To: Robot design team
Subject: Kick-off, indoor camera inspection robot

Operators of plant rooms, warehouses and server halls want gauges, doors and equipment checked round the clock without sending someone each time. We will build them a self-driving inspection robot with a zoom camera on a raising, turning and tilting head. It also carries a fixed camera looking ahead and a tablet for people on site. Volume is 60 a year.

**Targets**
- Turns on the spot inside a 600 mm circle. Height at most 1,400 mm lowered, mass at most 60 kg.
- Zoom lens rises at least 250 mm, to 1,300 mm or higher, within 12 s.
- Camera follows a subject round and round without unwinding, and tilts from 10° down to 80° up. Allow 0.5 kg for a heavier camera later.
- Drives at 0.8 m/s or more, over 10 mm door sills and 1 in 12 ramps. Stops within 60 mm of taught points.
- Stops within 0.4 m on level floor if power fails. Stops for stair edges and low objects ahead.
- Runs 8 hours per charge at 25.6 V and 110 W average. Recharges within 6 hours while awake.
- Emergency stop to ISO 13850. A hand caught under the descending head must make it back off.
- Red and blue warning lights visible from both sides.
- One person changes the battery without taking the robot apart.

**Must fit**
- Our dock: two contacts, 103 and 131 mm above the floor, 29.2 V and 10 A, with an infrared beacon at 165 mm.
- The rugged tablet: 264 x 172 x 18 mm, 1.2 kg.

Use is indoors and dry, on hard floors, among people.

We have a general robot workshop with machining, sheet metal, welding, plastics work, printing and electronics assembly. Outside suppliers cover castings, mouldings, extrusions, gears, springs and finishing.

The designer's answer:

**What the floor and the people ask**

Three load cases size the robot: a 10 mm sill taken from rest, a power failure at full speed, and somebody pushing the camera. I assume about 50 kg, or 490 N, with the centre of mass some 320 mm up. Battery, wheel drives and computer therefore sit below 300 mm, and only the head travels.

The base is a 500 mm drum. Its main switch stands 14 mm proud, so the robot sweeps about 529 mm. That leaves 35 mm all round for steering error.

**Wheels that stay on the floor at a sill**

Turning in place needs the driven axle at the centre, with support both ahead and behind. One caster would leave an open side to tip over, so I use four twin-wheel casters. Two driven wheels fixed level with them would fail at the first sill. When the front casters stand on 10 mm, the chassis at the axle rises about 5 mm and the wheels hang free.

Each hub motor therefore slides straight up and down on two 12 mm shafts, 10 mm each way. A straight slide keeps drive torque from changing the wheel load. Two springs per wheel, 67 mm long free and 45 fitted, push about 100 N. The wheel unit adds 40 N of its own weight.

- **Grip:** 2 x 140 N x 0.7 = 196 N.
- **Sill:** the casters carry 490 - 280 = 210 N, about half on each pair. A 50 mm wheel at a 10 mm step needs √(10 x 40)/15 = 1.33 times its load, so 140 N. That is 5.8 Nm per wheel, against 5 rated and 12 peak.
- **Ramp:** 490/12 = 41 N, or 1.7 Nm per wheel.
- **Power failure:** the spring-applied brakes give 2 x 4 Nm/0.0825 m = 97 N. From 1 m/s the robot stops in 0.26 m once they grip.

Stiffer springs would grip better but take load off the casters, which are what steadies the robot.

**A base built in storeys**

The chassis is a 6 mm laser-cut steel disc. The 40 Ah battery lies on it, between the wheels and behind them. A 3 mm aluminium deck closes this bay, and a 5 mm deck above it carries the computer, lift driver and mast.

The 34 mm between the decks is the lidar's slot, open over the front 164°. A lidar there misses low objects and edges. A depth camera under the tablet watches the floor from 0.1 to 1.1 m ahead, and two range sensors look for drops 350 mm ahead of the casters. Wheel encoders carry the position between lidar fixes.

**Raising the head without letting it fall**

The moving head weighs 6.4 kg, or 63 N. A belt lift would be fast but would drop the head when power goes, and a ball screw can run back, so either needs a brake. A Tr16 x 4 lead screw is about 42% efficient and locks itself. At 30 mm/s it covers the stroke in 10 s.

The 57 mm stepper gives 0.6 Nm at 450 rpm, so 2π x 0.6 x 0.42/0.004 = 400 N. That margin could hurt a hand. A switching mat on the column's top therefore sends the head back up when something presses it with about 25 N.

Screw, neck tube and pan axis share one centre line, so the weight goes straight into the screw and its two angular-contact bearings. A 15 mm rail with two blocks guides the carriage. The rail sits on a 40 x 20 mm aluminium spine, which three 16 mm bars and a top plate turn into a closed frame. The ABS column round it carries none of the head's weight.

**Turning without unwinding**

A cable loop would stop the pan after a turn or so, so a 12-way slip ring passes power and data through a hollow steel spindle. Yoke and head weigh 2.4 kg within 100 mm of the axis, at most 0.024 kg m². Reaching 60°/s in 0.1 s takes at most 0.25 Nm. A stepper giving 0.13 Nm through a 4:1 belt delivers 0.52.

Tilt has the same ratio. An extra 0.5 kg sitting 50 mm off the axis needs 0.25 Nm of its 0.5. The tilt cable winds like a clock spring in the right cheek and enters through a hollow trunnion, so it bends instead of twisting.

**Lamps and forward camera in one box**

A hexagonal box under the pan-tilt camera gives the fixed camera the front face. Each side gets a red lamp on the next face and a blue one on the face behind that.

**Making sixty a year**

- **Base shells, cap and column front:** vacuum-formed ABS. Injection tools this large make no sense for 60 sets. The drum splits at its sides so that each half pulls off its tool, and the openings are routed afterwards.
- **Hatch, column rear and the stop button's yellow disc:** single-curved, so laser-cut flat and bent hot.
- **Decks and plates:** laser-cut, with threads tapped in jigs.
- **Slider, carriage, thrust block:** milled from aluminium, because bearing seats and rail faces must line up.
- **Lamp box wall and camera covers:** sintered nylon, which allows pockets and bosses without tools.
- **Bought:** hub motors, casters, steppers, screw, rail, bearings, belts, slip ring, battery, sensors and cameras.

**Getting the cables past moving things**

In the base, covered ducts carry the leads past the wheels. The supply and data trunk crosses the lift as a coiled cord round one tie bar, clamped at both ends, then climbs inside the neck. The column halves unplug at the tie bars.

**Order of assembly, and service**

The wheel units go on the chassis first, then battery straps, lower electronics and casters. The middle deck closes the springs, and the upper deck follows. The lift is built and run on its spine before it is bolted down. Then come base shells, cap, column, tablet, lamp box and camera.

The battery slides out at the rear after four hatch screws and two thumb screws.

**Check against the brief**

- **Turning circle 600 mm:** met, 529.
- **Height 1,400 mm:** met, 1,225 with the head level and 1,242 at the worst tilt.
- **Mass 60 kg:** about 50 estimated; to be weighed.
- **Lens rise and height:** met, 300 mm between buffers and 294 between limit sensors, reaching about 1,439 mm.
- **Rise time 12 s:** met, 10 s.
- **Pan and tilt:** met, endless and -15° to +90°.
- **Heavier camera:** met on torque.
- **Speed 0.8 m/s:** met, 1.0.
- **Sill and ramp:** met by calculation; the sill depends on a friction of 0.7 and is to be tested.
- **60 mm at taught points:** to be tested.
- **Power-failure stop 0.4 m:** met by calculation, 0.26 once the brakes grip, which leaves them 0.14 s to close. The motor's maker has to confirm that time before a stop test.
- **Edges and low objects:** sensors cover both. At 1 m/s an edge seen 0.35 m ahead leaves only 0.09 s before the brakes must grip, so the whole delay has to be worked out, and the speed cut if it is longer; then to be tested.
- **Supply and 8 hours:** met by calculation with a new battery, 0.9 x 1,024 Wh/110 W = 8.4 h at 25.6 V. After losing 5% of its capacity it falls short, so I must ask the buyer how worn a pack still has to last 8 hours; a larger one may be needed.
- **Recharge 6 h:** estimated at 36 Ah/(10 A - 95 W/25.6 V) = 5.7 awake, without the slow end of the charge. That is too close, so what can switch off on the dock has to be settled first; then to be tested.
- **Emergency stop:** met on position, 750 mm up, within the standard's 0.6 to 1.7 m, and on colour. The silver column alone would give the 38 mm red button no yellow background, so a 60 mm yellow disc under its flange shows 11 mm all round. The stop circuit's performance level, at least PL c, has to be worked out, and the circuit is to be tested.
- **Hand under the head:** to be tested.
- **Warning lights:** met, one red and one blue on each side.
- **Battery change:** met.
- **Dock and tablet:** met on contact heights, beacon height and tablet size, and on supply: 8 cells x 3.65 V = 29.2 V, and 10 A through a 15 A fuse.
- **Use among people:** missed, as 42 N at the raised lens or 53 N at the lowered one could topple the robot.

Some weak spots stay open. The casters already swivel close to the skirt, so their base can't grow. A sideways push of about 21 N at the lowered camera rocks the robot by up to 2°, and with the lift up it tips at about 19°. The centre of mass is then 0.36 m up, so 490 x 0.36 x tan 19°/1.44 = 42 N at the raised lens could topple it onto somebody. Lowered, the same 61 Nm takes 61/1.14 = 53 N. I can't accept either. Before release I have to work out how hard a push it must stand, and a wider footing than the casters give, clear of sills and ramps and still turning inside the 600 mm circle. A push test with the lift up and down then has to prove it. The model doesn't have this footing yet. A brake stop in reverse with the lift up can briefly raise one caster pair; the new footing must prevent that and the rocking too. Rear floor sensing is short, so reversing is held to 0.2 m/s. Without power the camera head sinks to its lower stop.

design.py (build123d, millimetres) builds the pieces and their assembly, and ends with product, the parts list, where each made piece names the folder of its shop programs. Its other words: bodies: what moves as one, the first standing still; joins: how the copies of a body hold; joints: a tree, each at 0 in the pose drawn; stops: copies that meet at the end of a range; couples: gears, screws, belts and cables; rolls: how it runs on the floor; springs: their two ends; cables: drawn only; order: each copy with the way it comes from, and how far; show: about six seconds of the product at work; along: threaded on before the wire is fixed; yearly: how many are made in a year; spec: the ratings, loads, sizes and flows of such a product; drives: what moves each axis; tools: tool points with their payload; unit: two parts of one bought reducer or screw. Part 1 of 5:

FILE: design.py
"""Indoor inspection robot: two-wheel base, lift column with tablet, lamp box and pan-tilt camera. The nose points to -y."""

import math
from functools import cache

from build123d import *


# ---------------------------------------------------------------- base shells
WALL, BOND, SEAM = 3, 0.15, 0.28  # formed ABS, its glue line and the gap between two shells
BASE_R, SKIRT_Z, SKIRT_CHAMFER, SKIRT_EDGE, BAND_TOP = 250, 22, 14, 12, 270
CAP_R, CAP_TOP, CAP_EDGE, FLARE = 215, 308, 8, 30
SLOT_Z, SLOT_TOP, SLOT_END, LIP_Z, LIP_H, LIP_DEPTH = 200, 234, 82, 206, 22, 10
SONAR_Z, SONAR_W, SONAR_H, SONAR_PAIR, SONAR_SIDE = 252, 54, 26, 26, 54
SONAR_ANGLES = (0, SONAR_SIDE, -SONAR_SIDE, 180)
STRIP_Z, STRIP_H, STRIP_T, STRIP_FROM, STRIP_TO, STRIP_END = 170, 16, 5, 14, 76, 7.5
TRIM_Z, TRIM_W, TRIM_H = 150, 25, 208
NOSE_Z, NOSE_LOW, NOSE_HIGH = 174, 90, 116
SPEAKER_R, SPEAKER_Z, SPEAKER_SIZE = 234, 186, (64, 20)  # behind the nose's holes
SLIT_Z, SLIT_PITCH, SLIT_SIZE, SLIT_SLANT = 165, 26, (17, 5.5), 38
CONTACT_Z, CONTACT_SLOT, CONTACT_SIZE, CONTACT_BACK = (103, 131), (30, 7), (26, 17, 5), -232
CONTACT_WALL, CONTACT_SCREW, TANG_SIZE, TANG_HOLE = 6, -7, (10, 18), (8, 12.5)  # a contact's tang passes the block's wall, and its lead's lug is screwed down on the brass
RING_LUG_T, RING_LUG_BARREL, RING_LUG_END, LUG_SPRING_T = 0.8, 4.6, 8, 1
PANEL_ANGLE, RELEASE_Z, SWITCH_Z, SOCKET_Z, PANEL_HOLE, SOCKET_HOLE = 42, 217, 168, 130, 22.3, 16.2  # beside the hatch: brake release and main switch in IEC 60947 panel holes; GX16 socket
HATCH_Z, HATCH_SIZE, HATCH_ARC, HATCH_PLAY, HATCH_SCREWS = 133, (270, 120), 65, 0.5, (30.5, 80)  # at the rear, for battery and fuses; its screws' angle and spacing
LEDGE_ARC, LEDGE_H, LEDGE_T = 9, 100, 8
VENT_XZ, VENT_SIZE = [(s * (50 + 9 * k), SONAR_Z) for s in (1, -1) for k in range(7)], (4.5, 22)
LUG_R, LUG_T, LUG_HOLE, LUG_WASHER_T, LOW_LUGS, HIGH_LUGS = 225, 10, 7, 1.6, (25, 62), (27, 72)  # bonded in a jig; the low ones are screwed from below and carry the shell
LUG_FLOAT, LUG_SLEEVE = 1, 12  # the high ones stand clear of the deck, on sleeves that hold them sideways only
CAP_FEET, CAP_FOOT_HOLE = [(s * x, y) for s in (1, -1) for x, y in ((135, -135), (92, 176))], 8

# ---------------------------------------------------------------- chassis and running gear
WHEEL_D, WHEEL_W, TRACK = 165, 46, 380
AXLE_Z, AXLE_D, AXLE_FLATS = WHEEL_D / 2, 16, 13
BRAKE_D, BRAKE_T = 84, 17  # on the hub's inner side
AXLE_SHIM, AXLE_THREAD, AXLE_PITCH, AXLE_WASHER_T, WHEEL_ROOM = 2, 12, 1.25, 2.5, 7  # a nut draws the axle's shoulder against a shim on the slider; the tyre's room in the chassis
CASTER_XY, CASTER_D, CASTER_W, CASTER_TRAIL, CASTER_HOLES, CASTER_PLATE = (104, 154), 50, 36, 16, (52, 36), 3  # as far out as they can swivel inside the skirt
CHASSIS_Z, CHASSIS_T, CHASSIS_R = 69, 6, 244
MIDDLE_T, UPPER_T, DECK_R = 3, 5, 243
CHASSIS_TOP, MIDDLE_Z, UPPER_TOP = CHASSIS_Z + CHASSIS_T, SLOT_Z - MIDDLE_T, SLOT_TOP + UPPER_T
POST_D, POST_THREAD, POST_XY = 16, 16, [(s * x, y) for s in (1, -1) for x, y in ((100, -92), (100, 80), (165, 140))]
SLIDER_X, SLIDER_W, SLIDER_L, ROD_Y, ROD_D = 131, 28, 116, 36, 12  # each wheel slides straight up and down, so its torque doesn't change its load
BUMP, DROOP, RUBBER_T = 10, 10, 5  # travel up and down between rubber rings
CLAMP_GAP, CLAMP_SCREWS, CLAMP_L, CLAMP_H = 1, 30, 44, 18
BUSH_D, BUSH_L, BUSH_FLANGE, BUSH_SCREWS = 21, 57, 6, 32  # LMH12L linear ball bushing
SEAT_Z, SLIDER_Z = AXLE_Z + CLAMP_GAP / 2, CHASSIS_TOP + RUBBER_T + DROOP
# The springs give the wheels the grip to push the casters over a 12 mm sill; the rest of the weight stays on the casters and steadies the robot
SPRING_D, SPRING_WIRE, SPRING_COILS, SPRING_FREE, SPRING_CAP_T = 22, 2, 9, 67, 5
SPRING_Z = SLIDER_Z + BUSH_L
SPRING_FITTED = MIDDLE_Z - SPRING_CAP_T - SPRING_Z
BATTERY_SIZE, BATTERY_Y, BATTERY_PLUG, SHEET = (170, 276, 114), 73, (-55, 9, 85), 2  # it slides out through the hatch
FOAM_T, FOAM_SQUEEZE = 6, 2
STRAP_Y, STRAP_W, STRAP_END, STRAP_HOLE, STRAP_SCREWS = (-40, 115), 40, 108, 100, (-10, 10)
BATTERY_STOP_W, BATTERY_STOP_HOLES = 80, [(16, -25), (16, 25)]
LIDAR_Y, LIDAR_D, LIDAR_Z, LIDAR_TOP, LIDAR_HOLES, LIDAR_EARS = -172, 70, 178, 228, 36, (102, 30)
SCREEN_Y, SCREEN_L, SCREEN_H, SCREEN_T, SCREEN_ANGLE, SCREEN_HOLES = -131, 172, 33.5, 1.5, 31, [(11, -60), (11, 60)]
DECK_WAYS = [(0, 213, 150, 28), (135, 73, 24, 34), (-135, 73, 24, 34), (-127, -69, 28, 22), (127, -69, 28, 22)]  # cable and air ways
BAY_WAYS = [(122, 146, 36, 92), (-122, 146, 36, 92)]  # in the middle deck, on both sides of the battery
WAY_CORNER, TRIM_T, TRIM_LIP = 10, 1.5, 2  # rubber lines every way that a cable passes
DUCT_X, DUCT_L, DUCT_SIZE, DUCT_T, DUCT_SCREWS = 104, 110, 25, 1.5, (-40, 40)  # under the middle deck; slider and springs stand between duct and tyre
TIE_T, TIE_WALL, TIE_REACH = 3, 1.3, 6  # cable ties with a screw eye: the eye's height, the strap, and from the screw to what is tied
BUNDLE_D, BUNDLE_WAY = 11, [(121, -95), (121, -135), (88, -195)]  # drive and charging leads, from the left duct to the nose
BUS_D, BUS_WAY = 3, [(-115, -100), (-80, -180)]  # the wheel driver's CAN lead, from the right duct
CROSS_Y, CROSS_TIES, LEADS_D, STRAP_TIE_Z, BRAKE_LEAD_D = 128, (-45, 45), 8, 127, 2.5  # the supply leads cross on the middle deck; a wheel's two leads are tied to the front strap
RISER_XY, RISER_D, RISER_CLIP_Z = (-130, -70), 9, 176  # the leads that go down to the nose are clipped to a post
# bought units: place, case, and the spacing of their four screws
WHEEL_DRIVER = (0, -142), (130, 97, 31), (140, 60)
CONTACTOR = (136, 106), (32, 40, 50), (42, 24)
FUSE_BOX = (-122, 172), (32, 40, 28), (42, 24)
BRANCH_FUSES = (122, 172), (32, 40, 28), (42, 24)
REGULATOR = (-117, 126), (60, 66, 30), (70, 44)
COMPUTER = (0, -158), (130, 92, 42), (140, 60)
LIFT_DRIVER = (152, -8), (75, 96, 34), (85, 60)
ROUTER = (-160, -15), (62, 80, 26), (72, 50)
INERTIAL_UNIT = (-175, 62), (26, 36, 14), (36, 22)
FAN_XY, FAN_SIZE, FAN_HOLES = (124, 124), 60, 50
FLOOR_SENSOR_Y, BLOCK_SCREWS, FLANGE_T = 190, [(-18, -212), (18, -212)], 4
DROP_R, DROP_ANGLE, DROP_TOE, DROP_DIP, DROP_SCREWS = 216, 39, 11, 36, [(-11, 9), (11, 9)]  # two sensors look out of the lidar slot at the floor 350 ahead of the casters, in line with the wheels
GROMMET_D, GROMMET_XY = 14, [(-50, -215), (-130, 104)]

# ---------------------------------------------------------------- lift and column
STROKE, LEAD = 300, 4
FOOT_Z, FOOT_T, FOOT_R, FOOT_CIRCLE = 292, 10, 96, 170
FOOT_WAYS, FOOT_WAY_D = [(-24, -45), (42, -45), (48, 42), (-48, 42)], 22
SPINE_Z, SPINE_TOP, SPINE_Y, SPINE_W, SPINE_T = FOOT_Z + FOOT_T, 792, 52, 40, 20
SPINE_XY, BAR_XY = [(x, SPINE_Y + SPINE_T / 2) for x in (-10, 10)], [(-59, -10), (59, -10), (0, -55)]  # the third bar guides the trunk's coil
NEMA23, NEMA17, NEMA14 = 47.14, 31, 26  # hole squares of the stepper flanges
THRUST_Z, THRUST_H, THRUST_W, COVER_HOLES, THRUST_SEAT = 339, 20, 44, 30, 25.98  # N7 for two 7000
THRUST_SCREWS, THRUST_DOWELS, DOWEL_D, RAIL_DOWELS = [(-11, 3), (11, -3)], [(-13, -6.5), (13, 6.5)], 4, (32, 352)  # dowels in the spine's milled face line up screw and rail
RAIL_Z, BLOCK_L, RAIL_H, BLOCK_H, BUFFER_H = 376, 42, 10, 16, 12  # MGN15 rail and blocks
RAIL_L = STROKE + 2 * BLOCK_L
RAIL_HOLES = [12 + 40 * k for k in range(10)]
BLOCK_HOLES = [(x, BLOCK_L * (k + 0.5) + z) for k in (0, 1) for x in (-12.5, 12.5) for z in (-10, 10)]
BUFFER_Z, BUFFER_SCREWS = (RAIL_Z - BUFFER_H / 2, RAIL_Z + RAIL_L + BUFFER_H / 2), (-10, 10)
CARRIAGE_W, CARRIAGE_H, CARRIAGE_T, SHELF_T, SHELF_FRONT, NUT_D, NUT_FLOAT, NUT_CIRCLE = 56, 96, 12.5, 14, -22, 24, 0.3, 33
LIMIT_MAGNETS, LIMIT_Y = [(24, 8), (24, 88)], 57  # in the carriage's back; each Hall sensor meets its own 3 before the buffer
LIMIT_Z = (RAIL_Z + LIMIT_MAGNETS[0][1] + 3, RAIL_Z + LIMIT_MAGNETS[1][1] + STROKE - 3)
SHELF_TOP, TOP_T, TOP_R, SCREW_TOP = RAIL_Z + CARRIAGE_H, 10, 71.5, 790
NECK_D, NECK_WALL, NECK_FOOT_T, NECK_HEAD_T, NECK_SPIGOT = 80, 3, 6, 8, 10
NECK_WAY, NECK_WAY_D, TIE_CIRCLE = (0, -27), 16, 56  # the trunk's two plugs pass one after the other
TRUNK_D, TRUNK_SCREWS, COIL_R, COIL_Z, COIL_TURNS, COIL_PITCH = 6.5, (-7, 7), 20, 340, 13, 6.6  # the trunk crosses the lift as a coiled cable
SOCKET_D, SOCKET_L, CLIP_REACH, COLUMN_SOCKETS = 15, 60, 21, [(1, -114, 400), (1, 93, 520), (0, 87, 520)]  # M12 plugs of the column's halves: tie bar, bearing from it, height
COLUMN_R, COLUMN_Z, COLUMN_TOP, COLLAR_TOP = 80, CAP_TOP + FLARE, 815, 814
MAT_T, MAT_PLATE_T, MAT_WAY, MAT_WAY_D = 3, 1, (56, 21), 8  # the column's black top is a switching mat: what the box presses on it sends the lift back up
STOP_ANGLE, STOP_Z, STOP_BUTTON_HOLE, STOP_DISC = 45, 750, 22.7, (60, 1.5)  # stop button on the column's back, at the height of ISO 13850, with a yellow disc under its flange
COLLAR_CIRCLE, COLLAR_SPIGOT, COLLAR_FLOAT, COLLAR_SLEEVE = 128, 92, 0.8, (5.3, 8)  # the collar is centred on the neck, then its screws lock four steel sleeves that locate it and the column
RING_T, SLEEVE_H, SLEEVE_T = 6, 20, 1.5
SEAM_Z, SEAM_L, SEAM_T, SEAM_LAND, SEAM_LAP, FORK_H, FORK_PLAY = (450, 575, 700), 120, 3.5, 12, 3.5, 10, 0.3  # strips in the front half lap the rear half's edge and fork round the tie bars
BAR_Z, BAR_SIZE, DASH_Z, DASH_SIZE, DASH_PITCH, DASHES = 425, (14, 140), 630, (12, 19), 25, 5
FRONT_LIGHT, SIDE_LIGHT = -10, 100
DEPTH_SLOT_Z, DEPTH_SLOT = 567, (64, 11)
DEPTH_AT, DEPTH_DIP, DEPTH_SIZE, DEPTH_WINDOW = (-145.5, 571.5), 50, (50, 12, 10), (30, 5)  # a depth camera in the slot sees the whole lane's floor, from 0.1 to 1.1 m ahead of the nose
# inside of the column's front half: height, depth ahead of the axis, fullness of the section
BOSS = [(COLUMN_Z, 77, 2), (505, 77, 2), (520, 80, 2), (536, 98, 2.1), (564, 143, 2.6), (582, 167, 3.1), (596, 163, 3.3), (740, 111, 3.3), (758, 98, 2.8), (774, 79, 2.1), (784, 77, 2), (COLUMN_TOP, 77, 2)]
TABLET_Y, TABLET_Z, TABLET_LEAN, TABLET_SIZE, BUMPER = -143, 682, 20, (264, 172, 18), 5
CRADLE_W, CRADLE_HOLES, PAD_T, SEAT_W, SEAT_DEPTH = 100, 75, 3, 96, 20  # VESA 75
PEG_D, PEG_L, PEG_XZ, SHELF_PADS = 6, 17, [(-28, 8), (28, 8)], [(-42, 7), (42, 7)]  # the pegs enter the docking sockets in the tablet's lower edge
LOOP_WIRE, LOOP_W, LOOP_TOP, LOOP_BEND, DOCK_SIZE = 5, 84, -68, 7, (36, 12)

# ---------------------------------------------------------------- lamp box, from its underside
BOX_Z, BOX_H, BOX_FLATS, BOX_PLATE, BOX_CORNER, BOX_CHAMFER, BOX_BOSSES = 882, 122, 200, 4, 5, 2, 214
EYE_Z, BARREL_D, BARREL_NECK, BARREL_L, BARREL_HOLES = 62, 80, 74, 44, 35.4
LAMP_SIZE, LAMP_PITCH, LAMP_FACE, RED, BLUE = (66, 82), 20, 102, (60, -60), (120, -120)
LAMP_XY = [(i * LAMP_PITCH, (j - 1.5) * LAMP_PITCH) for i in (-1, 0, 1) for j in range(4)]
LAMP_BOARD, LAMP_SEAT, LAMP_SCREWS = (60, 76), 89, [(0, -20), (0, 20)]
HOUSING_L, HOUSING_T, HOUSING_CIRCLE, SPINDLE_CIRCLE, SPINDLE_L, SPINDLE_BORE = 28, 4, 56, 42, 54, 16  # the slip ring's plugs pass the bore
PAN_PLATE_Z, PAN_PLATE_T, PAN_POSTS, PAN_BELT_Z = 59, 4, [(s * x, y) for s in (1, -1) for x, y in ((32, -24), (41, 52))], 80.5
MOTOR_PLATE, MOTOR_PLATE_HOLES, BELT_SLACK = (68, 42), (56, 24), 3  # both motors slide in by this much to take their belts
PAN_CENTRES, TILT_CENTRES, SMALL_TEETH, LARGE_TEETH, BELT_PITCH = 56.8, 113.4, 20, 80, 2  # GT2 belts of 220 and 330
HOME_XY, MAGNET_XY, MICROPHONE_XY, VIDEO_XY, VIDEO_HOLES = (-24, 8), (-23, -7), (58, -48), (-59, 0), 34

# ---------------------------------------------------------------- pan-tilt camera, from its foot
CAMERA_Z, CAMERA_R, CAMERA_H, CAMERA_EDGE, SKIN = BOX_Z + BOX_H, 76, 214, 30, 2.5
GAP_W, GAP_Z, GAP_CORNER, TILT_Z = 88, 60, 15, 148
CAMERA_SEAM, SHOULDER_ANGLE, SHOULDER_RISE, SHOULDER_SIZE = (50, 0.8, 0.5), 75, 40, (24, 10)
YOKE_Z, YOKE_T, YOKE_R, CHEEK_T, CHEEK_W, CHEEK_TOP = 6, 5, 72, 6, 106, 206
CHEEK_SCREWS, SADDLE_SCREWS = (-36, 0, 36), [(-34, 60), (34, 60)]
COVER_SCREWS, COVER_SEAT = [(s * y, z) for s in (1, -1) for y, z in ((49.5, 57), (47.5, 187))], 3
PAN_SEAT, TILT_SEAT, K5, G6 = 36.98, 20.99, 0.01, -0.02  # N7 for bearing 6805 and M7 for 6801, on shafts of g6; the lead screw's journal is k5
PAN_SLIDING_SEAT, PAN_WAVE, TILT_WAVE = 37.02, 1, 1.5  # a wave spring of this height preloads each pair of bearings through a ring that slides
TILT_HOME, TILT_MAGNET, TILT_HOME_WAY, TILT_HOME_WAY_D = (40, TILT_Z), (23.5, 0), (32, 42), 9
BOOT_BEND, LOOP_RADII, LOOP_TURNS, LOOP_TIE_Z, HEAD_CABLE_D = 13, (30, 38), 1.25, 100, 4  # the camera's cable winds up like a clock spring in the right cheek as the head tilts
PAN_MOTOR_L, TILT_MOTOR_L, WASHER_T = 28, 34, 0.5
DISPLAY_Z, DISPLAY_SIZE, DISPLAY_SCREWS = 35, (38, 22), [(-12, -58), (12, -58)]
HEAD_W, HEAD_EDGE, HEAD_R, HEAD_SEAM = 82, 12, 78, -60
HEAD_SIDE = [(0, 0, 73), (-46, 36, 32), (-50, -40, 28)]  # back, brow and chin: y, z, radius
LENS_Z, LENS_D, WINDOW_W, WINDOW_Z, FACE_SCREWS = -10, 60, 66, (27, 52, 59), [(-20, -47), (20, -47)]
LENS_SEAL = (40, 56, 3)  # the zoom's barrel presses into a foam ring, which keeps the infrared lamp's light out of the lens
TRUNNION_D, TRUNNION_BORE, TRUNNION_FLANGE, TRUNNION_CIRCLE, STOP_R, STOP_D, TILT_RANGE, TILT_BELT_X = 12, 9, 33, 24, 26, 5, (-15, 90), 62
ZOOM_FLOOR, ZOOM_TOP, ZOOM_SCREWS, ZOOM_LEG, ZOOM_T = -36, 20, [(x, y) for x in (-14, 14) for y in (-14, 14)], 33.3, 3  # the bracket enters the shell with 0.2 a side
WINDOW_R, WINDOW_T, WINDOW_AXIS, WINDOW_LEAN = 36, 2, (-41.5, 33.6), 17

# ---------------------------------------------------------------- circuit boards: size, screw spacing, place, sockets
BOARD_T, BOARD_LIFT = 1.6, 5
POWER_BOARD, POWER_HOLES, POWER_XY = (150, 90), (140, 80), (5, 150)
HEAD_BOARD, HEAD_HOLES, HEAD_XY = (100, 52), (92, 44), (0, 61)
TILT_BOARD, TILT_HOLES, TILT_XY = (80, 40), (68, 32), (0, 39)
POWER_SOCKETS = {
    "right strip": (-58, 37), "rear floor": (-47, 37), "wheel bus": (-35, 37), "battery": (-23, 37), "rear sonar": (-11, 37), "coil": (0, 37),
    "charge": (14, 35), "contacts": (33, 35), "supply": (48, 35), "left strip": (59, 37),
    "lidar": (-60, -37), "dock": (-49.5, -37), "right column": (-34, -37), "trunk data": (-16.5, -37), "trunk": (-3, -37), "front column": (10, -37),
    "left column": (21.5, -37), "mat": (30.5, -37), "limits": (42.5, -37), "computer": (56.5, -37),
    "right drop": (-67, -27.7), "front floor": (-67, -16.5), "right sonar": (-67, -5), "network": (-67, 8), "router": (-67, 19.5), "right brake": (-67, 28.5),
    "left drop": (67, -29.5), "front sonar": (67, -18), "left sonar": (67, -6.5), "lift": (67, 8.5), "fan": (67, 22.5), "left brake": (67, 31.5),
    "release": (-52, 16.5),
}
HEAD_SOCKETS = {
    "video": (-28, -21), "ring data": (-8, -21), "slip ring": (7, -21), "trunk": (44, 9), "trunk data": (44, -7), "motor": (-45, 7), "home": (-45, -7),
    "right red": (-35, 21), "right blue": (-27, 21), "left blue": (27, 21), "left red": (35, 21),
}
TILT_SOCKETS = {"display": (-23, -15.5), "ring data": (-8.5, -15.5), "slip ring": (7, -15.5), "head": (-35.5, 5.9), "head data": (-35.5, -5.3), "motor": (35.5, 1), "home": (24, 15.5)}

PITCH = {2: 0.4, 2.5: 0.45, 3: 0.5, 4: 0.7, 5: 0.8, 6: 1.0, 8: 1.25}
CLEAR = {2: 2.4, 2.5: 2.9, 3: 3.4, 4: 4.5, 5: 5.5, 6: 6.6, 8: 9}
CUT, SIDES, HERE = Mode.SUBTRACT, (1, -1), [(0, 0)]
FLIP = Rot(180, 0, 0)
FRONT, BACK, LEFT, RIGHT = Rot(90, 0, 0), Rot(-90, 0, 0), Rot(0, 90, 0), Rot(0, -90, 0)  # z toward -y, +y, +x, -x


# ---------------------------------------------------------------- features
def polar(r, angle):
    """A place at `angle` from the nose, toward the robot's left."""
    return r * math.sin(math.radians(angle)), -r * math.cos(math.radians(angle))


def circle_of(d, count, first=0):
    return [polar(d / 2, first + 360 * k / count) for k in range(count)]


def corners(w, h=None, at=(0, 0)):
    return [(at[0] + i * w / 2, at[1] + j * (h or w) / 2) for i in SIDES for j in SIDES]


def level(points, z=0, turn=Location()):
    return [Pos(x, y, z) * turn for x, y in points]


def facing(angle, r=0, z=0):
    """A frame on an upright wall at `angle`: x across, y up, z outward."""
    return Rot(0, 0, angle) * Pos(0, -r, z) * FRONT


def block(x0, x1, y0, y1, z0, z1, radius=0, mode=Mode.ADD, at=Location()):
    with BuildSketch() as plan:
        with Locations(((x0 + x1) / 2, (y0 + y1) / 2)):
            RectangleRounded(abs(x1 - x0), abs(y1 - y0), radius) if radius else Rectangle(abs(x1 - x0), abs(y1 - y0))
    prism(plan.sketch, z0, z1, mode, at)


def prism(sketch, z0, z1, mode=Mode.ADD, at=Location()):
    add(extrude(sketch.moved(Pos(0, 0, z0)), z1 - z0, dir=(0, 0, 1), mode=Mode.PRIVATE).moved(at), mode=mode)


def rod(d, z0, z1, places=HERE, mode=Mode.ADD):
    with Locations(*[(p if isinstance(p, Location) else Pos(*p)) * Pos(0, 0, (z0 + z1) / 2) for p in places]):
        Cylinder(d / 2, abs(z1 - z0), mode=mode)


def turned(profile, places=(Location(),), mode=Mode.ADD, arc=360):
    with BuildSketch(Plane.XZ) as half:
        Polygon(*profile, align=None)
    solid = revolve(half.sketch, Axis.Z, arc, mode=Mode.PRIVATE)
    add([solid.moved(p * Rot(0, 0, -90 - arc / 2 if arc < 360 else 0)) for p in places], mode=mode)


def drill(d, places, depth):
    rod(d, -depth, 0, places, CUT)


def tapped(m, depth):
    """Half section of a blind thread with its core hole."""
    core, end = (m - PITCH[m]) / 2, depth + 3 * PITCH[m]
    return [(m / 2, 0), (m / 2, -depth), (core, -depth), (core, -end), (0, -end - 0.6 * core)]


def tap(m, places, depth):
    turned([(0, 0), *tapped(m, depth)], places, CUT)


def ream(d, places, depth):
    """A blind reamed hole with the end of its pilot."""
    core = d / 2 - 0.15
    turned([(0, 0), (d / 2, 0), (d / 2, -depth), (core, -depth), (core, -depth - 1), (0, -depth - 1 - 0.6 * core)], places, CUT)


def countersink(m, places, depth):
    head, hole = 1.12 * m + 0.02, CLEAR[m] / 2
    turned([(0, 0), (head, 0), (hole, hole - head), (hole, -depth), (0, -depth)], places, CUT)


def broken(*points):
    """A half section whose corners (r, z, c) are chamfered by c."""
    out = []
    for k, p in enumerate(points):
        for q in (points[k - 1], points[(k + 1) % len(points)]) if len(p) > 2 else (None,):
            share = p[2] / math.dist(p[:2], q[:2]) if q else 0
            out.append(tuple(round(p[i] + ((q or p)[i] - p[i]) * share, 4) for i in (0, 1)))
    return out


def hull(circles):
    """The outline drawn tight round circles (x, y, r), given anticlockwise."""
    ways = [math.atan2(b[1] - a[1], b[0] - a[0]) - math.acos((a[2] - b[2]) / math.dist(a[:2], b[:2])) for a, b in zip(circles, circles[1:] + circles[:1])]
    on = lambda c, t: (c[0] + c[2] * math.cos(t), c[1] + c[2] * math.sin(t))
    with BuildSketch() as outline:
        with BuildLine():
            for k, c in enumerate(circles):
                ThreePointArc(on(c, ways[k - 1]), on(c, ways[k - 1] + (ways[k] - ways[k - 1]) % math.tau / 2), on(c, ways[k]))
                Line(on(c, ways[k]), on(circles[(k + 1) % len(circles)], ways[k]))
        make_face()
    return outline.sketch


def rounded(w, h, radius, *places, angle=0):
    with BuildSketch() as outline:
        with Locations(*(places or HERE)):
            SlotOverall(max(w, h), min(w, h), rotation=angle + 90 * (h > w)) if radius is None else RectangleRounded(w, h, radius, rotation=angle)
    return outline.sketch


def hexagon(flats, radius=0):
    with BuildSketch() as outline:
        RegularPolygon(flats / 2, 6, major_radius=False)
        if radius:
            fillet(outline.vertices(), radius)
    return outline.sketch


def bent(line, width, t=SHEET):
    """A strip along y whose middle follows `line` in xz; inside radius t, corners R2."""
    p = [Vector(x, z) for x, z in line]
    ways = [(b - a).normalized() for a, b in zip(p, p[1:])]
    normals = [Vector(-w.Y, w.X) for w in ways]
    mitres = [normals[0], *(a + b for a, b in zip(normals, normals[1:])), normals[-1]]
    with BuildSketch() as side:
        Polygon(*[q + m * (t / 2) for q, m in zip(p, mitres)], *[q - m * (t / 2) for q, m in zip(p, mitres)][::-1], align=None)
        for q, m, a, b in zip(p[1:], mitres[1:], ways, ways[1:]):
            inward = m * math.copysign(t / 2, a.cross(b).Z)
            fillet(side.vertices().sort_by_distance(q + inward)[0], t)
            fillet(side.vertices().sort_by_distance(q - inward)[0], 2 * t)
    strip = extrude(side.sketch, width / 2, both=True, mode=Mode.PRIVATE)
    tips = [e for e in strip.edges() if min((e.center() - q - Vector(0, 0, s * width / 2)).length for q in (p[0], p[-1]) for s in SIDES) < 0.01]
    add(strip.fillet(2, tips).moved(FRONT))


def hat(end, leg, flange_z, web_z):
    return [(-end, flange_z), (-leg, flange_z), (-leg, web_z), (leg, web_z), (leg, flange_z), (end, flange_z)]


# ---------------------------------------------------------------- base shells
def nose_outline(play=0.0, top=SLOT_Z):
    flare = (NOSE_HIGH - NOSE_LOW) / 2 / (SLOT_Z - NOSE_Z)
    low, high = NOSE_LOW / 2 - play, NOSE_LOW / 2 - play + flare * (top - NOSE_Z - play)
    with BuildSketch() as outline:
        Polygon((-low, NOSE_Z + play), (low, NOSE_Z + play), (high, top), (-high, top), align=None)
        fillet(outline.vertices().group_by(Axis.Y)[0], 4.5)
        if top > SLOT_Z:
            fillet(outline.vertices().group_by(Axis.Y)[-1], 4.5)
    return outline.sketch


def front_openings(view):
    """What is routed out of the front shell, looking in at the angle `view`: name, outline."""
    across = lambda angle, r=BASE_R: r * math.sin(math.radians(angle))
    span = lambda a, b, z, h, radius: rounded(abs(b - a), h, radius, ((a + b) / 2, z))
    slot, strip = ((SLOT_Z + SLOT_TOP) / 2, SLOT_TOP - SLOT_Z, 6.5), (STRIP_Z, STRIP_H + 2 * BOND, 6.5)
    cuts = [("sonar window", rounded(SONAR_W + 2 * BOND, SONAR_H + 2 * BOND, None, (0, SONAR_Z)))]
    if view:
        s = math.copysign(1, view)
        return cuts + [("lidar slot", span(-s * across(29), s * across(SLOT_END - SONAR_SIDE), *slot)), ("light slot", span(-s * across(29), s * (across(STRIP_TO - SONAR_SIDE) + BOND), *strip))]
    return cuts + [
        ("lidar slot", span(-across(32), across(32), *slot)),
        *[("light slot", span(s * (across(STRIP_FROM, BASE_R - WALL) - BOND), s * across(32), *strip)) for s in SIDES],
        ("nose notch", nose_outline(0, SLOT_Z + 14)),
        *[("docking slit", rounded(*SLIT_SIZE, None, (k * SLIT_PITCH, SLIT_Z), angle=SLIT_SLANT)) for k in (-1, 0, 1)],
        *[("contact slot", rounded(*CONTACT_SLOT, 2.5, (0, z))) for z in CONTACT_Z],
    ]


def disc(d, *places):
    with BuildSketch() as outline:
        with Locations(*(places or HERE)):
            Circle(d / 2)
    return outline.sketch


def rear_openings(view):
    if view:
        return [*[("switch hole", disc(PANEL_HOLE, (0, z))) for z in (RELEASE_Z, SWITCH_Z)], ("socket hole", disc(SOCKET_HOLE, (0, SOCKET_Z)))]
    return [("sonar window", rounded(SONAR_W + 2 * BOND, SONAR_H + 2 * BOND, None, (0, SONAR_Z))), *[("vent", rounded(*VENT_SIZE, None, p)) for p in VENT_XZ],
            ("hatch", rounded(*HATCH_SIZE, 9, (0, HATCH_Z)))]


def lip_section(wall, z):
    """Half an ellipse: the nose rolls inward at the slot's lower edge, and the roll fades out toward the sides."""
    phase = math.pi * (z - LIP_Z) / LIP_H
    depth, slope = LIP_DEPTH * (1 + math.cos(phase)) / 2, LIP_DEPTH * math.pi / LIP_H * math.sin(phase) / 2
    arc = Edge.make_circle(1, start_angle=180, end_angle=360).transform_geometry(Matrix([[BASE_R - wall, 0, 0, 0], [0, BASE_R - depth - wall * math.hypot(1, slope), 0, 0], [0, 0, 1, z]]))
    return Wire([arc, Edge.make_line(arc @ 1, arc @ 0)])


def base_form(wall, front, low, high):
    """Half of the base's drum, `wall` in from its outside."""
    r, knee = BASE_R - wall, SKIRT_Z + SKIRT_CHAMFER + wall * math.tan(math.pi / 8)
    with BuildPart() as form:
        with BuildSketch(Plane.XZ) as half:
            Polygon((0, low), (r - knee + low, low), (r, knee), (r, high), (0, high), align=None)
            fillet(half.vertices().sort_by_distance((r, knee, 0))[0], SKIRT_EDGE - wall)
        revolve(axis=-Axis.Z, revolution_arc=180)
        if front:
            rod(4 * r, LIP_Z - LIP_H, LIP_Z + LIP_H, mode=CUT)
            add(Solid.make_loft([lip_section(wall, z) for z in range(LIP_Z - LIP_H, LIP_Z + LIP_H + 1, 2)]))
    return form.part


def half_shell(front, openings):
    with BuildPart() as shell:
        add(base_form(0, front, SKIRT_Z, BAND_TOP - SEAM))
        add(base_form(WALL, front, SKIRT_Z - 1, BAND_TOP), mode=CUT)
        block(-2 * BASE_R, 2 * BASE_R, -SEAM / 2, 1, 0, BAND_TOP, mode=CUT)
        for view, outline in openings:
            prism(outline, 180, BASE_R + 5, CUT, facing(view))
    return shell.part


@cache
def make_front_shell():
    return half_shell(True, [(view, outline) for view in (0, SONAR_SIDE, -SONAR_SIDE) for _, outline in front_openings(view)])


@cache
def make_rear_shell():
    return half_shell(False, [(view, outline) for view in (0, PANEL_ANGLE) for _, outline in rear_openings(view)])


def cap_form(wall, low=BAND_TOP, high=COLUMN_Z):
    """The cap's slope, its flat top and the flare up to the column, `wall` in from the outside."""
    slope, lean = (BASE_R - CAP_R) / (CAP_TOP - BAND_TOP), math.tan(math.radians(5))
    rim = lambda z: BASE_R - wall * math.hypot(1, slope) - slope * (z - BAND_TOP)
    neck = lambda z: COLUMN_R - wall + lean * (COLUMN_Z - z)
    top = CAP_TOP - wall
    with BuildPart() as form:
        with BuildSketch(Plane.XZ) as half:
            Polygon((0, low), (rim(low), low), (rim(top), top), (neck(top), top), (neck(high), high), (0, high), align=None)
            fillet(half.vertices().sort_by_distance((neck(top), top, 0))[0], FLARE + wall)
            fillet(half.vertices().sort_by_distance((rim(top), top, 0))[0], CAP_EDGE - wall)
        revolve(axis=Axis.Z)
    return form.part


@cache
def make_cap():
    with BuildPart() as cap:
        add(cap_form(0))
        add(cap_form(WALL, BAND_TOP - 1, COLUMN_Z + 1), mode=CUT)
    return cap.part


def band(r0, r1, z0, z1, mode=Mode.ADD, arc=90):
    """Part of a ring about the robot's axis, centred on the nose."""
    turned([(r0, z0), (r1, z0), (r1, z1), (r0, z1)], mode=mode, arc=arc)


@cache
def make_shell_lug():
    with BuildPart() as lug:
        block(-10, 10, -BASE_R - 2, 8 - LUG_R, 0, LUG_T)
        chamfer(lug.edges().group_by(Axis.Z)[0], 1.5)
        block(-8.5, 8.5, -BASE_R, 8 - BASE_R, 0, 26)
        rod(2 * (BASE_R - WALL - BOND), 0, 26, mode=Mode.INTERSECT)
        drill(LUG_HOLE, level([(0, -LUG_R)], LUG_T), LUG_T)
    return lug.part


HATCH_R, HATCH_H, HATCH_CORNER = BASE_R - BOND, HATCH_SIZE[1] - 2 * HATCH_PLAY, 9
HATCH_HOLES = [(i * HATCH_SCREWS[0], j * HATCH_SCREWS[1] / 2) for i in SIDES for j in SIDES]  # angle, height


@cache
def make_hatch():
    with BuildPart() as hatch:
        band(HATCH_R - WALL, HATCH_R, -HATCH_H / 2, HATCH_H / 2, arc=HATCH_ARC)
        fillet([e for e in hatch.edges() if abs(e.length - WALL) < 0.01], HATCH_CORNER)
        drill(CLEAR[5], [facing(a, BASE_R, z) for a, z in HATCH_HOLES], 2 * WALL)
    return hatch.part


@cache
def make_hatch_ledge():
    r = HATCH_R - WALL
    with BuildPart() as ledge:
        band(r - LEDGE_T, r, -LEDGE_H / 2, LEDGE_H / 2, arc=LEDGE_ARC)
        drill(5, [facing(HATCH_SCREWS[0] - HATCH_ARC / 2, r + 1, z) for _, z in HATCH_HOLES[:2]], LEDGE_T + 2)
    return ledge.part


@cache
def make_cap_foot():
    h = CAP_TOP - WALL - UPPER_TOP - 0.2
    return spun(broken((0, -4), (CAP_FOOT_HOLE / 2 - 0.2, -4, 0.8), (CAP_FOOT_HOLE / 2 - 0.2, 0), (7, 0), (7, h - 9), (13, h - 3), (13, h), (0, h)))


@cache
def make_side_trim():
    with BuildPart() as trim:
        band(BASE_R + 0.19, BASE_R + 1.9, -TRIM_H, TRIM_H)
        prism(rounded(TRIM_W, TRIM_H, None), 200, 260, Mode.INTERSECT, FRONT)
    return trim.part


@cache
def make_sonar_window():
    with BuildPart() as window:
        prism(rounded(SONAR_W, SONAR_H, None), BASE_R - 9, BASE_R + 1, at=FRONT)
        band(BASE_R - WALL - 2, BASE_R - WALL - BOND, -9, 9, arc=14.5)
        rod(2 * BASE_R, -SONAR_H, SONAR_H, mode=Mode.INTERSECT)
        drill(16.6, [facing(0, BASE_R) * Pos(s * SONAR_PAIR / 2, 0) for s in SIDES], 12)
    return window.part


@cache
def make_light_strip():
    with BuildPart() as strip:
        band(BASE_R - STRIP_T, BASE_R, -STRIP_H / 2, STRIP_H / 2, arc=STRIP_TO - STRIP_FROM)
        fillet([e for e in strip.edges() if abs(e.length - STRIP_T) < 0.01], STRIP_END)
    return strip.part


@cache
def make_nose_grille():
    w, h = SPEAKER_SIZE
    with BuildPart() as ribs:  # the speaker's seat
        turned([(0, NOSE_Z), (BASE_R - 2, NOSE_Z), (BASE_R - 10, SLOT_Z), (0, SLOT_Z)], arc=40)
        block(-w / 2, w / 2, -BASE_R, -SPEAKER_R, SPEAKER_Z - h / 2, SPEAKER_Z + h / 2, mode=Mode.INTERSECT)
        block(-w, w, -BASE_R, 0, SPEAKER_Z - h / 2 + 2, SPEAKER_Z + h / 2 - 2, mode=CUT)
    with BuildPart() as grille:
        turned([(BASE_R, NOSE_Z), (BASE_R - 8, SLOT_Z), (BASE_R - 11.5, SLOT_Z), (BASE_R - 11.5, SLOT_Z - 5), (BASE_R - 4, NOSE_Z)], arc=40)
        prism(nose_outline(BOND), 200, 260, Mode.INTERSECT, FRONT)
        add(ribs.part)
        drill(2, [facing(0, BASE_R + 1) * Pos(6 * k - 3 * (12 + row), NOSE_Z + 6 + 6 * row) for row in range(3) for k in range(13 + row)], 22)
    return grille.part


# the upper contact is turned over, so that a driver reaches both tangs from above
CONTACTS = [Pos(0, CONTACT_BACK, z) * Rot(0, 180 * k, 0) for k, z in enumerate(CONTACT_Z)]
CONTACT_SCREWS = [contact * Pos(CONTACT_SCREW, CONTACT_WALL) * BACK for contact in CONTACTS]


@cache
def make_contact_block():
    top, base, t = SLIT_Z - 8 - CHASSIS_TOP, Pos(0, 0, -CHASSIS_TOP), CONTACT_SIZE[2]
    with BuildPart() as holder:
        block(-24, 24, CONTACT_BACK, CONTACT_BACK + CONTACT_WALL, 0, top)
        block(-24, 24, CONTACT_BACK, CONTACT_BACK + 28, 0, 5)
        block(-30, 30, CONTACT_BACK - 9, CONTACT_BACK + CONTACT_WALL, top - 4, top)
        drill(CLEAR[4], level(BLOCK_SCREWS, 5), 5)
        drill(CLEAR[3], [base * screw for screw in CONTACT_SCREWS], CONTACT_WALL)
        for contact in CONTACTS:
            block(-TANG_SIZE[0] / 2 - 0.3, TANG_SIZE[0] / 2 + 0.3, 0, CONTACT_WALL, -t / 2 - 0.3, t / 2 + 0.3, mode=CUT, at=base * contact * Pos(TANG_HOLE[0], 0))
    return holder.part


@cache
def make_charging_contact():
    w, depth, t = CONTACT_SIZE
    with BuildPart() as contact:
        block(-w / 2, w / 2, -depth, 0, 0, t, 2)
        block(TANG_HOLE[0] - TANG_SIZE[0] / 2, TANG_HOLE[0] + TANG_SIZE[0] / 2, -depth / 2, TANG_SIZE[1], 0, t, 2)
        drill(4, level([TANG_HOLE], t), t)
        tap(3, [Pos(CONTACT_SCREW, 0, t / 2) * BACK], 8)
    return contact.part


# ---------------------------------------------------------------- frame, all
def lugs(angles):
    return [turn + s * a for turn in (0, 180) for s in SIDES for a in angles]


def plan_of(frames, points):
    return [tuple((frame * Pos(*p)).position)[:2] for frame in frames for p in points]


def unit_holes(*units):
    return [p for at, _, spacing in units for p in corners(*spacing, at)]


CASTERS = corners(2 * CASTER_XY[0], 2 * CASTER_XY[1])
RODS = [(s * SLIDER_X, k * ROD_Y) for s in SIDES for k in SIDES]
STRAP_XY = [(s * STRAP_HOLE, y + k) for y in STRAP_Y for s in SIDES for k in STRAP_SCREWS]
BATTERY_STOPS = [Pos(0, BATTERY_Y + s * (BATTERY_SIZE[1] / 2 + 0.3), CHASSIS_TOP) * Rot(0, 0, 90 * s) for s in (-1, 1)]
DROP_SENSORS = [Pos(*polar(DROP_R, s * DROP_ANGLE)) * Rot(0, 0, s * DROP_TOE) for s in SIDES]
SCREENS = [Pos(s * (SCREEN_L / 2 + 1), SCREEN_Y + 0.5, SLOT_Z) * Rot(0, 0, s * SCREEN_ANGLE) * Pos(s * SCREEN_L / 2, 0) * Rot(0, 0, 90) for s in SIDES]
SCREENS.append(Pos(0, SCREEN_Y, SLOT_TOP) * Rot(0, 0, 90) * FLIP)
SCREEN_XY = plan_of(SCREENS, SCREEN_HOLES)


def tie_loop(d):
    """The middle of what a cable tie holds, from its screw; the cables run along y."""
    return Pos(d / 2 + TIE_REACH, 0, d / 2 + TIE_WALL)


def hung_ties(way, d):
    """A tie under the middle deck in the middle of each leg of `way`."""
    legs = [(Vector(a), Vector(b)) for a, b in zip(way, way[1:])]
    return [Pos((a + b) / 2) * Pos(0, 0, MIDDLE_Z) * Rot(0, 0, math.degrees(math.atan2((a - b).X, (b - a).Y))) * FLIP * Pos(-tie_loop(d).position.X, 0) for a, b in legs]


DUCTS = level([(s * DUCT_X, 0) for s in SIDES], MIDDLE_Z, FLIP)
BUNDLE_TIES, BUS_TIES = hung_ties(BUNDLE_WAY, BUNDLE_D), hung_ties(BUS_WAY, BUS_D)
DECK_TIES = [Pos(x, CROSS_Y, SLOT_Z) * Rot(0, 0, 90) * Pos(-tie_loop(BUNDLE_D).position.X, 0) for x in CROSS_TIES]
STRAP_TIES = [Location(Plane((s * (BATTERY_SIZE[0] / 2 + 1.5 * SHEET), 0, STRAP_TIE_Z - CHASSIS_TOP), (0, 0, 1), (s, 0, 0))) for s in SIDES]  # on a strap's legs


@cache
def make_chassis_plate():
    with BuildPart() as plate:
        with BuildSketch() as plan:
            Circle(CHASSIS_R)
            for s in SIDES:
                with Locations((s * ((TRACK - WHEEL_W) / 2 - WHEEL_ROOM + 50), 0)):
                    Rectangle(100, WHEEL_D + 11, mode=CUT)
                with Locations((s * (SLIDER_X + SLIDER_W / 2 + 24), 0)):
                    Rectangle(50, BRAKE_D + 8, mode=CUT)
                with Locations((s * SLIDER_X, 0)):
                    Rectangle(SLIDER_W + 4, CLAMP_L + 4, mode=CUT)
                with Locations((s * (SLIDER_X - SLIDER_W / 2 - 10), 0)):
                    Rectangle(28, 30, mode=CUT)  # the axle's nut and the motor's lead sink into it with the wheel
            fillet([v for v in plan.vertices() if abs(v.Y) < 100 and abs(v.X) < CHASSIS_R - 1], 3)
        extrude(amount=CHASSIS_T)
        holes = {
            CLEAR[6]: POST_XY + RODS, 3: [(0, s * FLOOR_SENSOR_Y) for s in SIDES],
            5: [p for c in CASTERS for p in corners(*CASTER_HOLES, c)] + STRAP_XY + plan_of(BATTERY_STOPS, BATTERY_STOP_HOLES),
            4: [polar(LUG_R, a) for a in lugs(LOW_LUGS)] + unit_holes(WHEEL_DRIVER, CONTACTOR, FUSE_BOX, BRANCH_FUSES) + BLOCK_SCREWS,
            GROMMET_D: GROMMET_XY,
        }
        for d, points in holes.items():
            drill(d, level(points, CHASSIS_T), CHASSIS_T)
    return plate.part


def deck_ways(t, ways):
    for x, y, w, h in ways:
        prism(rounded(w, h, WAY_CORNER, (x, y)), 0, t, CUT)
    drill(CLEAR[6], level(POST_XY, t), t)

@cache
def make_middle_deck():
    with BuildPart() as deck:
        rod(2 * DECK_R, 0, MIDDLE_T)
        rod(2 * (BASE_R - WALL), 0, MIDDLE_T, [(0, LIP_DEPTH)], Mode.INTERSECT)
        deck_ways(MIDDLE_T, DECK_WAYS + BAY_WAYS)
        drill(CLEAR[6], level(RODS, MIDDLE_T), MIDDLE_T)
        drill(LIDAR_D + 3, level([(0, LIDAR_Y)], MIDDLE_T), MIDDLE_T)
        drill(3, level(corners(*LIDAR_EARS, (0, LIDAR_Y)) + SCREEN_XY[:4], MIDDLE_T), MIDDLE_T)
        drill(3, level(plan_of(DUCTS, [(0, y) for y in DUCT_SCREWS]) + plan_of(BUNDLE_TIES + BUS_TIES + DECK_TIES, HERE), MIDDLE_T), MIDDLE_T)
    return deck.part


@cache
def make_upper_deck():
    with BuildPart() as deck:
        rod(2 * DECK_R, 0, UPPER_T)
        deck_ways(UPPER_T, DECK_WAYS)
        for sensor in DROP_SENSORS:
            block(-6, 6, -18, 5, 0, UPPER_T, 3, CUT, sensor)
        holes = {
            84: HERE, FAN_SIZE - 4: [FAN_XY], CLEAR[6]: circle_of(FOOT_CIRCLE, 6, 30), 3: corners(*POWER_HOLES, POWER_XY) + SCREEN_XY[4:] + plan_of(DROP_SENSORS, DROP_SCREWS),
            CAP_FOOT_HOLE: CAP_FEET, 4: unit_holes(COMPUTER, LIFT_DRIVER, ROUTER, INERTIAL_UNIT, REGULATOR) + corners(FAN_HOLES, at=FAN_XY) + [polar(LUG_R, a) for a in lugs(HIGH_LUGS)],
        }
        for d, points in holes.items():
            drill(d, level(points, UPPER_T), UPPER_T)
    return deck.part


def post_section(length):
    """A round post with M6 in both ends."""
    hole = tapped(6, POST_THREAD)
    return broken(*[(r, -z) for r, z in hole[:0:-1]], (3, 0, 0.5), (POST_D / 2, 0, 0.5), (POST_D / 2, length, 0.5), (3, length, 0.5), *[(r, length + z) for r, z in hole[1:]])


FRAME_POST, MAST_POST, TIE_BAR = post_section(MIDDLE_Z - CHASSIS_TOP), post_section(FOOT_Z - UPPER_TOP), post_section(SPINE_TOP - SPINE_Z)
DECK_SPACER = broken((CLEAR[6] / 2, 0), (POST_D / 2, 0, 0.5), (POST_D / 2, SLOT_TOP - SLOT_Z, 0.5), (CLEAR[6] / 2, SLOT_TOP - SLOT_Z))
CAP_STEM, CAP_BORE = SPRING_FITTED - BUMP - RUBBER_T, ROD_D + 0.2
SPRING_CAP = broken((CAP_BORE / 2, -CAP_STEM), (8, -CAP_STEM, 1), (8, 0), (13, 0, 0.5), (13, SPRING_CAP_T, 0.5), (CAP_BORE / 2, SPRING_CAP_T))


def spun(profile):
    with BuildPart() as piece:
        turned(profile)
    return piece.part


@cache
def make_frame_post():
    return spun(FRAME_POST)


@cache
def make_deck_spacer():
    return spun(DECK_SPACER)


@cache
def make_spring_cap():
    return spun(SPRING_CAP)


@cache
def make_spring():
    r = SPRING_D / 2
    return spun([(r - SPRING_WIRE, 0), (r, 0), (r, SPRING_FITTED), (r - SPRING_WIRE, SPRING_FITTED)])


STRAP_Z = CHASSIS_TOP + BATTERY_SIZE[2] + FOAM_T - FOAM_SQUEEZE
BATTERY_STOP_LINE = [(26, SHEET / 2), (SHEET / 2, SHEET / 2), (SHEET / 2, 30)]
STRAP_LINE = hat(STRAP_END, BATTERY_SIZE[0] / 2 + SHEET, SHEET / 2, STRAP_Z - CHASSIS_TOP + SHEET / 2)
LIDAR_LINE = hat(58, LIDAR_D / 2 + 4, -SHEET / 2, LIDAR_Z - MIDDLE_Z - SHEET / 2)
SCREEN_LINE, LIDAR_BRACKET_W = [(16, SCREEN_T / 2), (SCREEN_T / 2, SCREEN_T / 2), (SCREEN_T / 2, SCREEN_H)], 50


@cache
def make_battery_stop():
    with BuildPart() as stop:
        bent(BATTERY_STOP_LINE, BATTERY_STOP_W)
        drill(CLEAR[5], level(BATTERY_STOP_HOLES, SHEET), SHEET)
    return stop.part


@cache
def make_battery_strap():
    with BuildPart() as strap:
        bent(STRAP_LINE, STRAP_W)
        drill(CLEAR[5], level([(s * STRAP_HOLE, y) for s in SIDES for y in STRAP_SCREWS], SHEET), SHEET)
        drill(3, STRAP_TIES, SHEET)
    return strap.part


@cache
def make_lidar_bracket():
    with BuildPart() as bracket:
        bent(LIDAR_LINE, LIDAR_BRACKET_W)
        drill(CLEAR[3], level(corners(*LIDAR_EARS) + corners(LIDAR_HOLES)), 30)
        drill(14, level(HERE), 30)
    return bracket.part


@cache
def make_slot_screen():
    with BuildPart() as screen:
        bent(SCREEN_LINE, SCREEN_L, SCREEN_T)
        drill(CLEAR[3], level(SCREEN_HOLES, SCREEN_T), SCREEN_T)
    return screen.part


# ---------------------------------------------------------------- suspension, all
AXLE_SEAT = (AXLE_FLATS - CLAMP_GAP) / 2
SLIDER_STEP, SLIDER_TOP = SLIDER_Z - SEAT_Z, SPRING_Z - BUSH_FLANGE - SEAT_Z
BUSH_XY = [(0, s * BUSH_SCREWS / 2) for s in SIDES]
SLIDER_TIE = Pos(0, 0, SLIDER_TOP) * Rot(0, 0, 90) * Pos(-tie_loop(BRAKE_LEAD_D).position.X, 0)


@cache
def make_wheel_slider():
    w, r = SLIDER_W / 2, BUSH_D / 2
    with BuildPart() as slider:
        block(-w, w, -SLIDER_L / 2, SLIDER_L / 2, SLIDER_STEP, SLIDER_TOP, 2)
        block(-w, w, -CLAMP_L / 2, CLAMP_L / 2, 0, SLIDER_STEP)
        turned([(0, 0), (r, 0), (r, SLIDER_TOP - 0.5), (r + 0.5, SLIDER_TOP), (0, SLIDER_TOP)], level([(0, s * ROD_Y) for s in SIDES]), CUT)
        tap(4, level([(x, s * ROD_Y + y) for s in SIDES for x, y in BUSH_XY], SLIDER_TOP), 10)
        tap(3, [SLIDER_TIE], 7)
        block(-w, w, -AXLE_D / 2 - 0.05, AXLE_D / 2 + 0.05, 0, AXLE_SEAT, mode=CUT)
        tap(6, level([(0, s * CLAMP_SCREWS / 2) for s in SIDES], 0, FLIP), 14)
    return slider.part


@cache
def make_axle_clamp():
    with BuildPart() as clamp:
        block(-SLIDER_W / 2, SLIDER_W / 2, -CLAMP_L / 2, CLAMP_L / 2, -CLAMP_H, 0, 2)
        block(-SLIDER_W, SLIDER_W, -AXLE_D / 2 - 0.05, AXLE_D / 2 + 0.05, -AXLE_SEAT, 0, mode=CUT)
        drill(CLEAR[6], level([(0, s * CLAMP_SCREWS / 2) for s in SIDES]), CLAMP_H)
    return clamp.part


# ---------------------------------------------------------------- lift, all but neck and collar
COLLAR_XY, TIE_XY, NUT_XY = circle_of(COLLAR_CIRCLE, 4, 45), circle_of(TIE_CIRCLE, 3, 60), circle_of(NUT_CIRCLE, 4, 45)
TUBE_Z, TUBE_TOP, TUBE_BORE = SHELF_TOP + NECK_FOOT_T, BOX_Z - NECK_HEAD_T, NECK_D - 2 * NECK_WALL
TUBE_L, TUBE_SEAT, SEAT_L = TUBE_TOP - TUBE_Z, TUBE_BORE + 0.6, NECK_SPIGOT + 1  # both ends are bored for the plugs
THRUST_TOP, CARRIAGE_Y, RING_Z = THRUST_Z + THRUST_H, SPINE_Y - BLOCK_H, SPINE_TOP + TOP_T
RAIL_PINS = [(-7.5 - DOWEL_D / 2, RAIL_Z + z) for z in RAIL_DOWELS]  # the rail's flank lies against them


def plug_section(flange, bore):
    spigot = TUBE_SEAT / 2 - 0.04
    return broken((bore / 2, 0, 0.5), (NECK_D / 2, 0, 0.5), (NECK_D / 2, flange, 0.4), (spigot, flange), (spigot, flange + NECK_SPIGOT, 1), (bore / 2, flange + NECK_SPIGOT, 0.5))


NECK_FOOT, NECK_HEAD = plug_section(NECK_FOOT_T, NUT_D + 0.1), plug_section(NECK_HEAD_T, 30)
NECK_TUBE = broken((TUBE_BORE / 2, SEAT_L), (TUBE_SEAT / 2, SEAT_L), (TUBE_SEAT / 2, 0, 0.6), (NECK_D / 2, 0, 0.4), (NECK_D / 2, TUBE_L, 0.4), (TUBE_SEAT / 2, TUBE_L, 0.6), (TUBE_SEAT / 2, TUBE_L - SEAT_L), (TUBE_BORE / 2, TUBE_L - SEAT_L))
COLLAR_T = COLLAR_TOP - RING_Z - RING_T
COLLAR_R, COLLAR_BORE = COLUMN_R - WALL - COLLAR_FLOAT, NECK_D + 0.5
COLLAR = broken((COLLAR_BORE / 2, -RING_T - TOP_T, 1), (COLLAR_SPIGOT / 2, -RING_T - TOP_T, 1), (COLLAR_SPIGOT / 2, 0), (COLLAR_R, 0, 0.5), (COLLAR_R, COLLAR_T, 2), (COLLAR_BORE / 2, COLLAR_T, 0.6))


@cache
def make_mast_post():
    return spun(MAST_POST)


@cache
def make_tie_bar():
    return spun(TIE_BAR)


@cache
def make_mast_foot():
    with BuildPart() as foot:
        rod(2 * FOOT_R, 0, FOOT_T)
        for d, points in {38.5: HERE, FOOT_WAY_D: FOOT_WAYS, CLEAR[4]: corners(NEMA23), CLEAR[6]: circle_of(FOOT_CIRCLE, 6, 30) + SPINE_XY + BAR_XY}.items():
            drill(d, level(points, FOOT_T), FOOT_T)
    return foot.part


@cache
def make_spine():
    h, middle = SPINE_TOP - SPINE_Z, THRUST_Z + THRUST_H / 2
    thrust = [Pos(x, SPINE_T / 2, middle + z - SPINE_Z) * BACK for x, z in THRUST_SCREWS]
    with BuildPart() as spine:
        Box(SPINE_W, SPINE_T, h, align=(Align.CENTER, Align.CENTER, Align.MIN))
        tap(6, [p for x, _ in SPINE_XY for p in (Pos(x, 0, 0) * FLIP, Pos(x, 0, h))], 16)
        face = [(0, RAIL_Z + z) for z in RAIL_HOLES] + [(x, z) for x in BUFFER_SCREWS for z in BUFFER_Z]
        tap(3, [Pos(x, -SPINE_T / 2, z - SPINE_Z) * FRONT for x, z in face], 8)
        tap(3, [Pos(SPINE_W / 2, LIMIT_Y - SPINE_XY[0][1], z - SPINE_Z) * LEFT for z in LIMIT_Z], 6)
        drill(CLEAR[6], thrust, SPINE_T)
        drill(11, thrust, 6.5)
        drill(DOWEL_D, [Pos(x, -SPINE_T / 2, z - SPINE_Z) * FRONT for x, z in RAIL_PINS + [(x, middle + z) for x, z in THRUST_DOWELS]], SPINE_T)
    return spine.part


@cache
def make_thrust_block():
    with BuildPart() as housing:
        block(-THRUST_W / 2, THRUST_W / 2, -THRUST_W / 2, SPINE_Y, 0, THRUST_H, 3)
        turned([(0, 0), (11, 0), (11, THRUST_H - 16), (THRUST_SEAT / 2, THRUST_H - 16), (THRUST_SEAT / 2, THRUST_H - 0.5), (THRUST_SEAT / 2 + 0.5, THRUST_H), (0, THRUST_H)], mode=CUT)
        tap(3, level(corners(COVER_HOLES), THRUST_H), 8)
        tap(6, [Pos(x, SPINE_Y, THRUST_H / 2 + z) * BACK for x, z in THRUST_SCREWS], 14)
        ream(DOWEL_D, [Pos(x, SPINE_Y, THRUST_H / 2 + z) * BACK for x, z in THRUST_DOWELS], 9)
    return housing.part


@cache
def make_thrust_cover():
    with BuildPart() as cover:
        block(-21, 21, -21, 21, 0, 3, 4)
        drill(22, level(HERE, 3), 3)
        drill(CLEAR[3], level(corners(COVER_HOLES), 3), 3)
    return cover.part


@cache
def make_carriage():
    w = CARRIAGE_W / 2
    with BuildPart() as carriage:
        block(-w, w, CARRIAGE_Y - CARRIAGE_T, CARRIAGE_Y, 0, CARRIAGE_H)
        block(-w, w, SHELF_FRONT, CARRIAGE_Y, CARRIAGE_H - SHELF_T, CARRIAGE_H)
        tap(3, [Pos(x, SHELF_FRONT, CARRIAGE_H - SHELF_T / 2) * FRONT for x in TRUNK_SCREWS], 6)
        turned([(0, 0), (2.05, 0), (2.05, -2), (0, -3.23)], [Pos(x, CARRIAGE_Y, z) * BACK for x, z in LIMIT_MAGNETS], CUT)
        drill(NUT_D + 2 * NUT_FLOAT, level(HERE, CARRIAGE_H), SHELF_T)
        drill(CLEAR[4], level(NUT_XY, CARRIAGE_H), SHELF_T)
        drill(CLEAR[3], [Pos(x, CARRIAGE_Y, z) * BACK for x, z in BLOCK_HOLES], CARRIAGE_T)
    return carriage.part


@cache
def make_neck_foot():
    h = NECK_FOOT_T + NECK_SPIGOT
    with BuildPart() as plug:
        turned(NECK_FOOT)
        for d, points in {CLEAR[4]: NUT_XY, 5: TIE_XY, NECK_WAY_D: [NECK_WAY]}.items():
            drill(d, level(points, h), h)
    return plug.part


@cache
def make_neck_head():
    h = NECK_HEAD_T + NECK_SPIGOT
    with BuildPart() as plug:
        turned(NECK_HEAD)
        for d, points in {CLEAR[5]: TIE_XY, NECK_WAY_D: [NECK_WAY]}.items():
            drill(d, level([(x, -y) for x, y in points], h), h)  # it is fitted spigot down
    return plug.part


@cache
def make_neck_tube():
    return spun(NECK_TUBE)


@cache
def make_top_plate():
    with BuildPart() as plate:
        rod(2 * TOP_R, 0, TOP_T)
        drill(COLLAR_SPIGOT + 2 * COLLAR_FLOAT, level(HERE, TOP_T), TOP_T)
        countersink(6, level(SPINE_XY + BAR_XY, TOP_T), TOP_T)
        drill(4, level(COLLAR_XY, TOP_T), TOP_T)
        drill(MAT_WAY_D, level([MAT_WAY], TOP_T), TOP_T)
    return plate.part


@cache
def make_collar():
    with BuildPart() as collar:
        turned(COLLAR)
        drill(COLLAR_SLEEVE[1] + 0.1, level(COLLAR_XY, COLLAR_T), COLLAR_T)
        drill(MAT_WAY_D, level([MAT_WAY], COLLAR_T), COLLAR_T)
    return collar.part
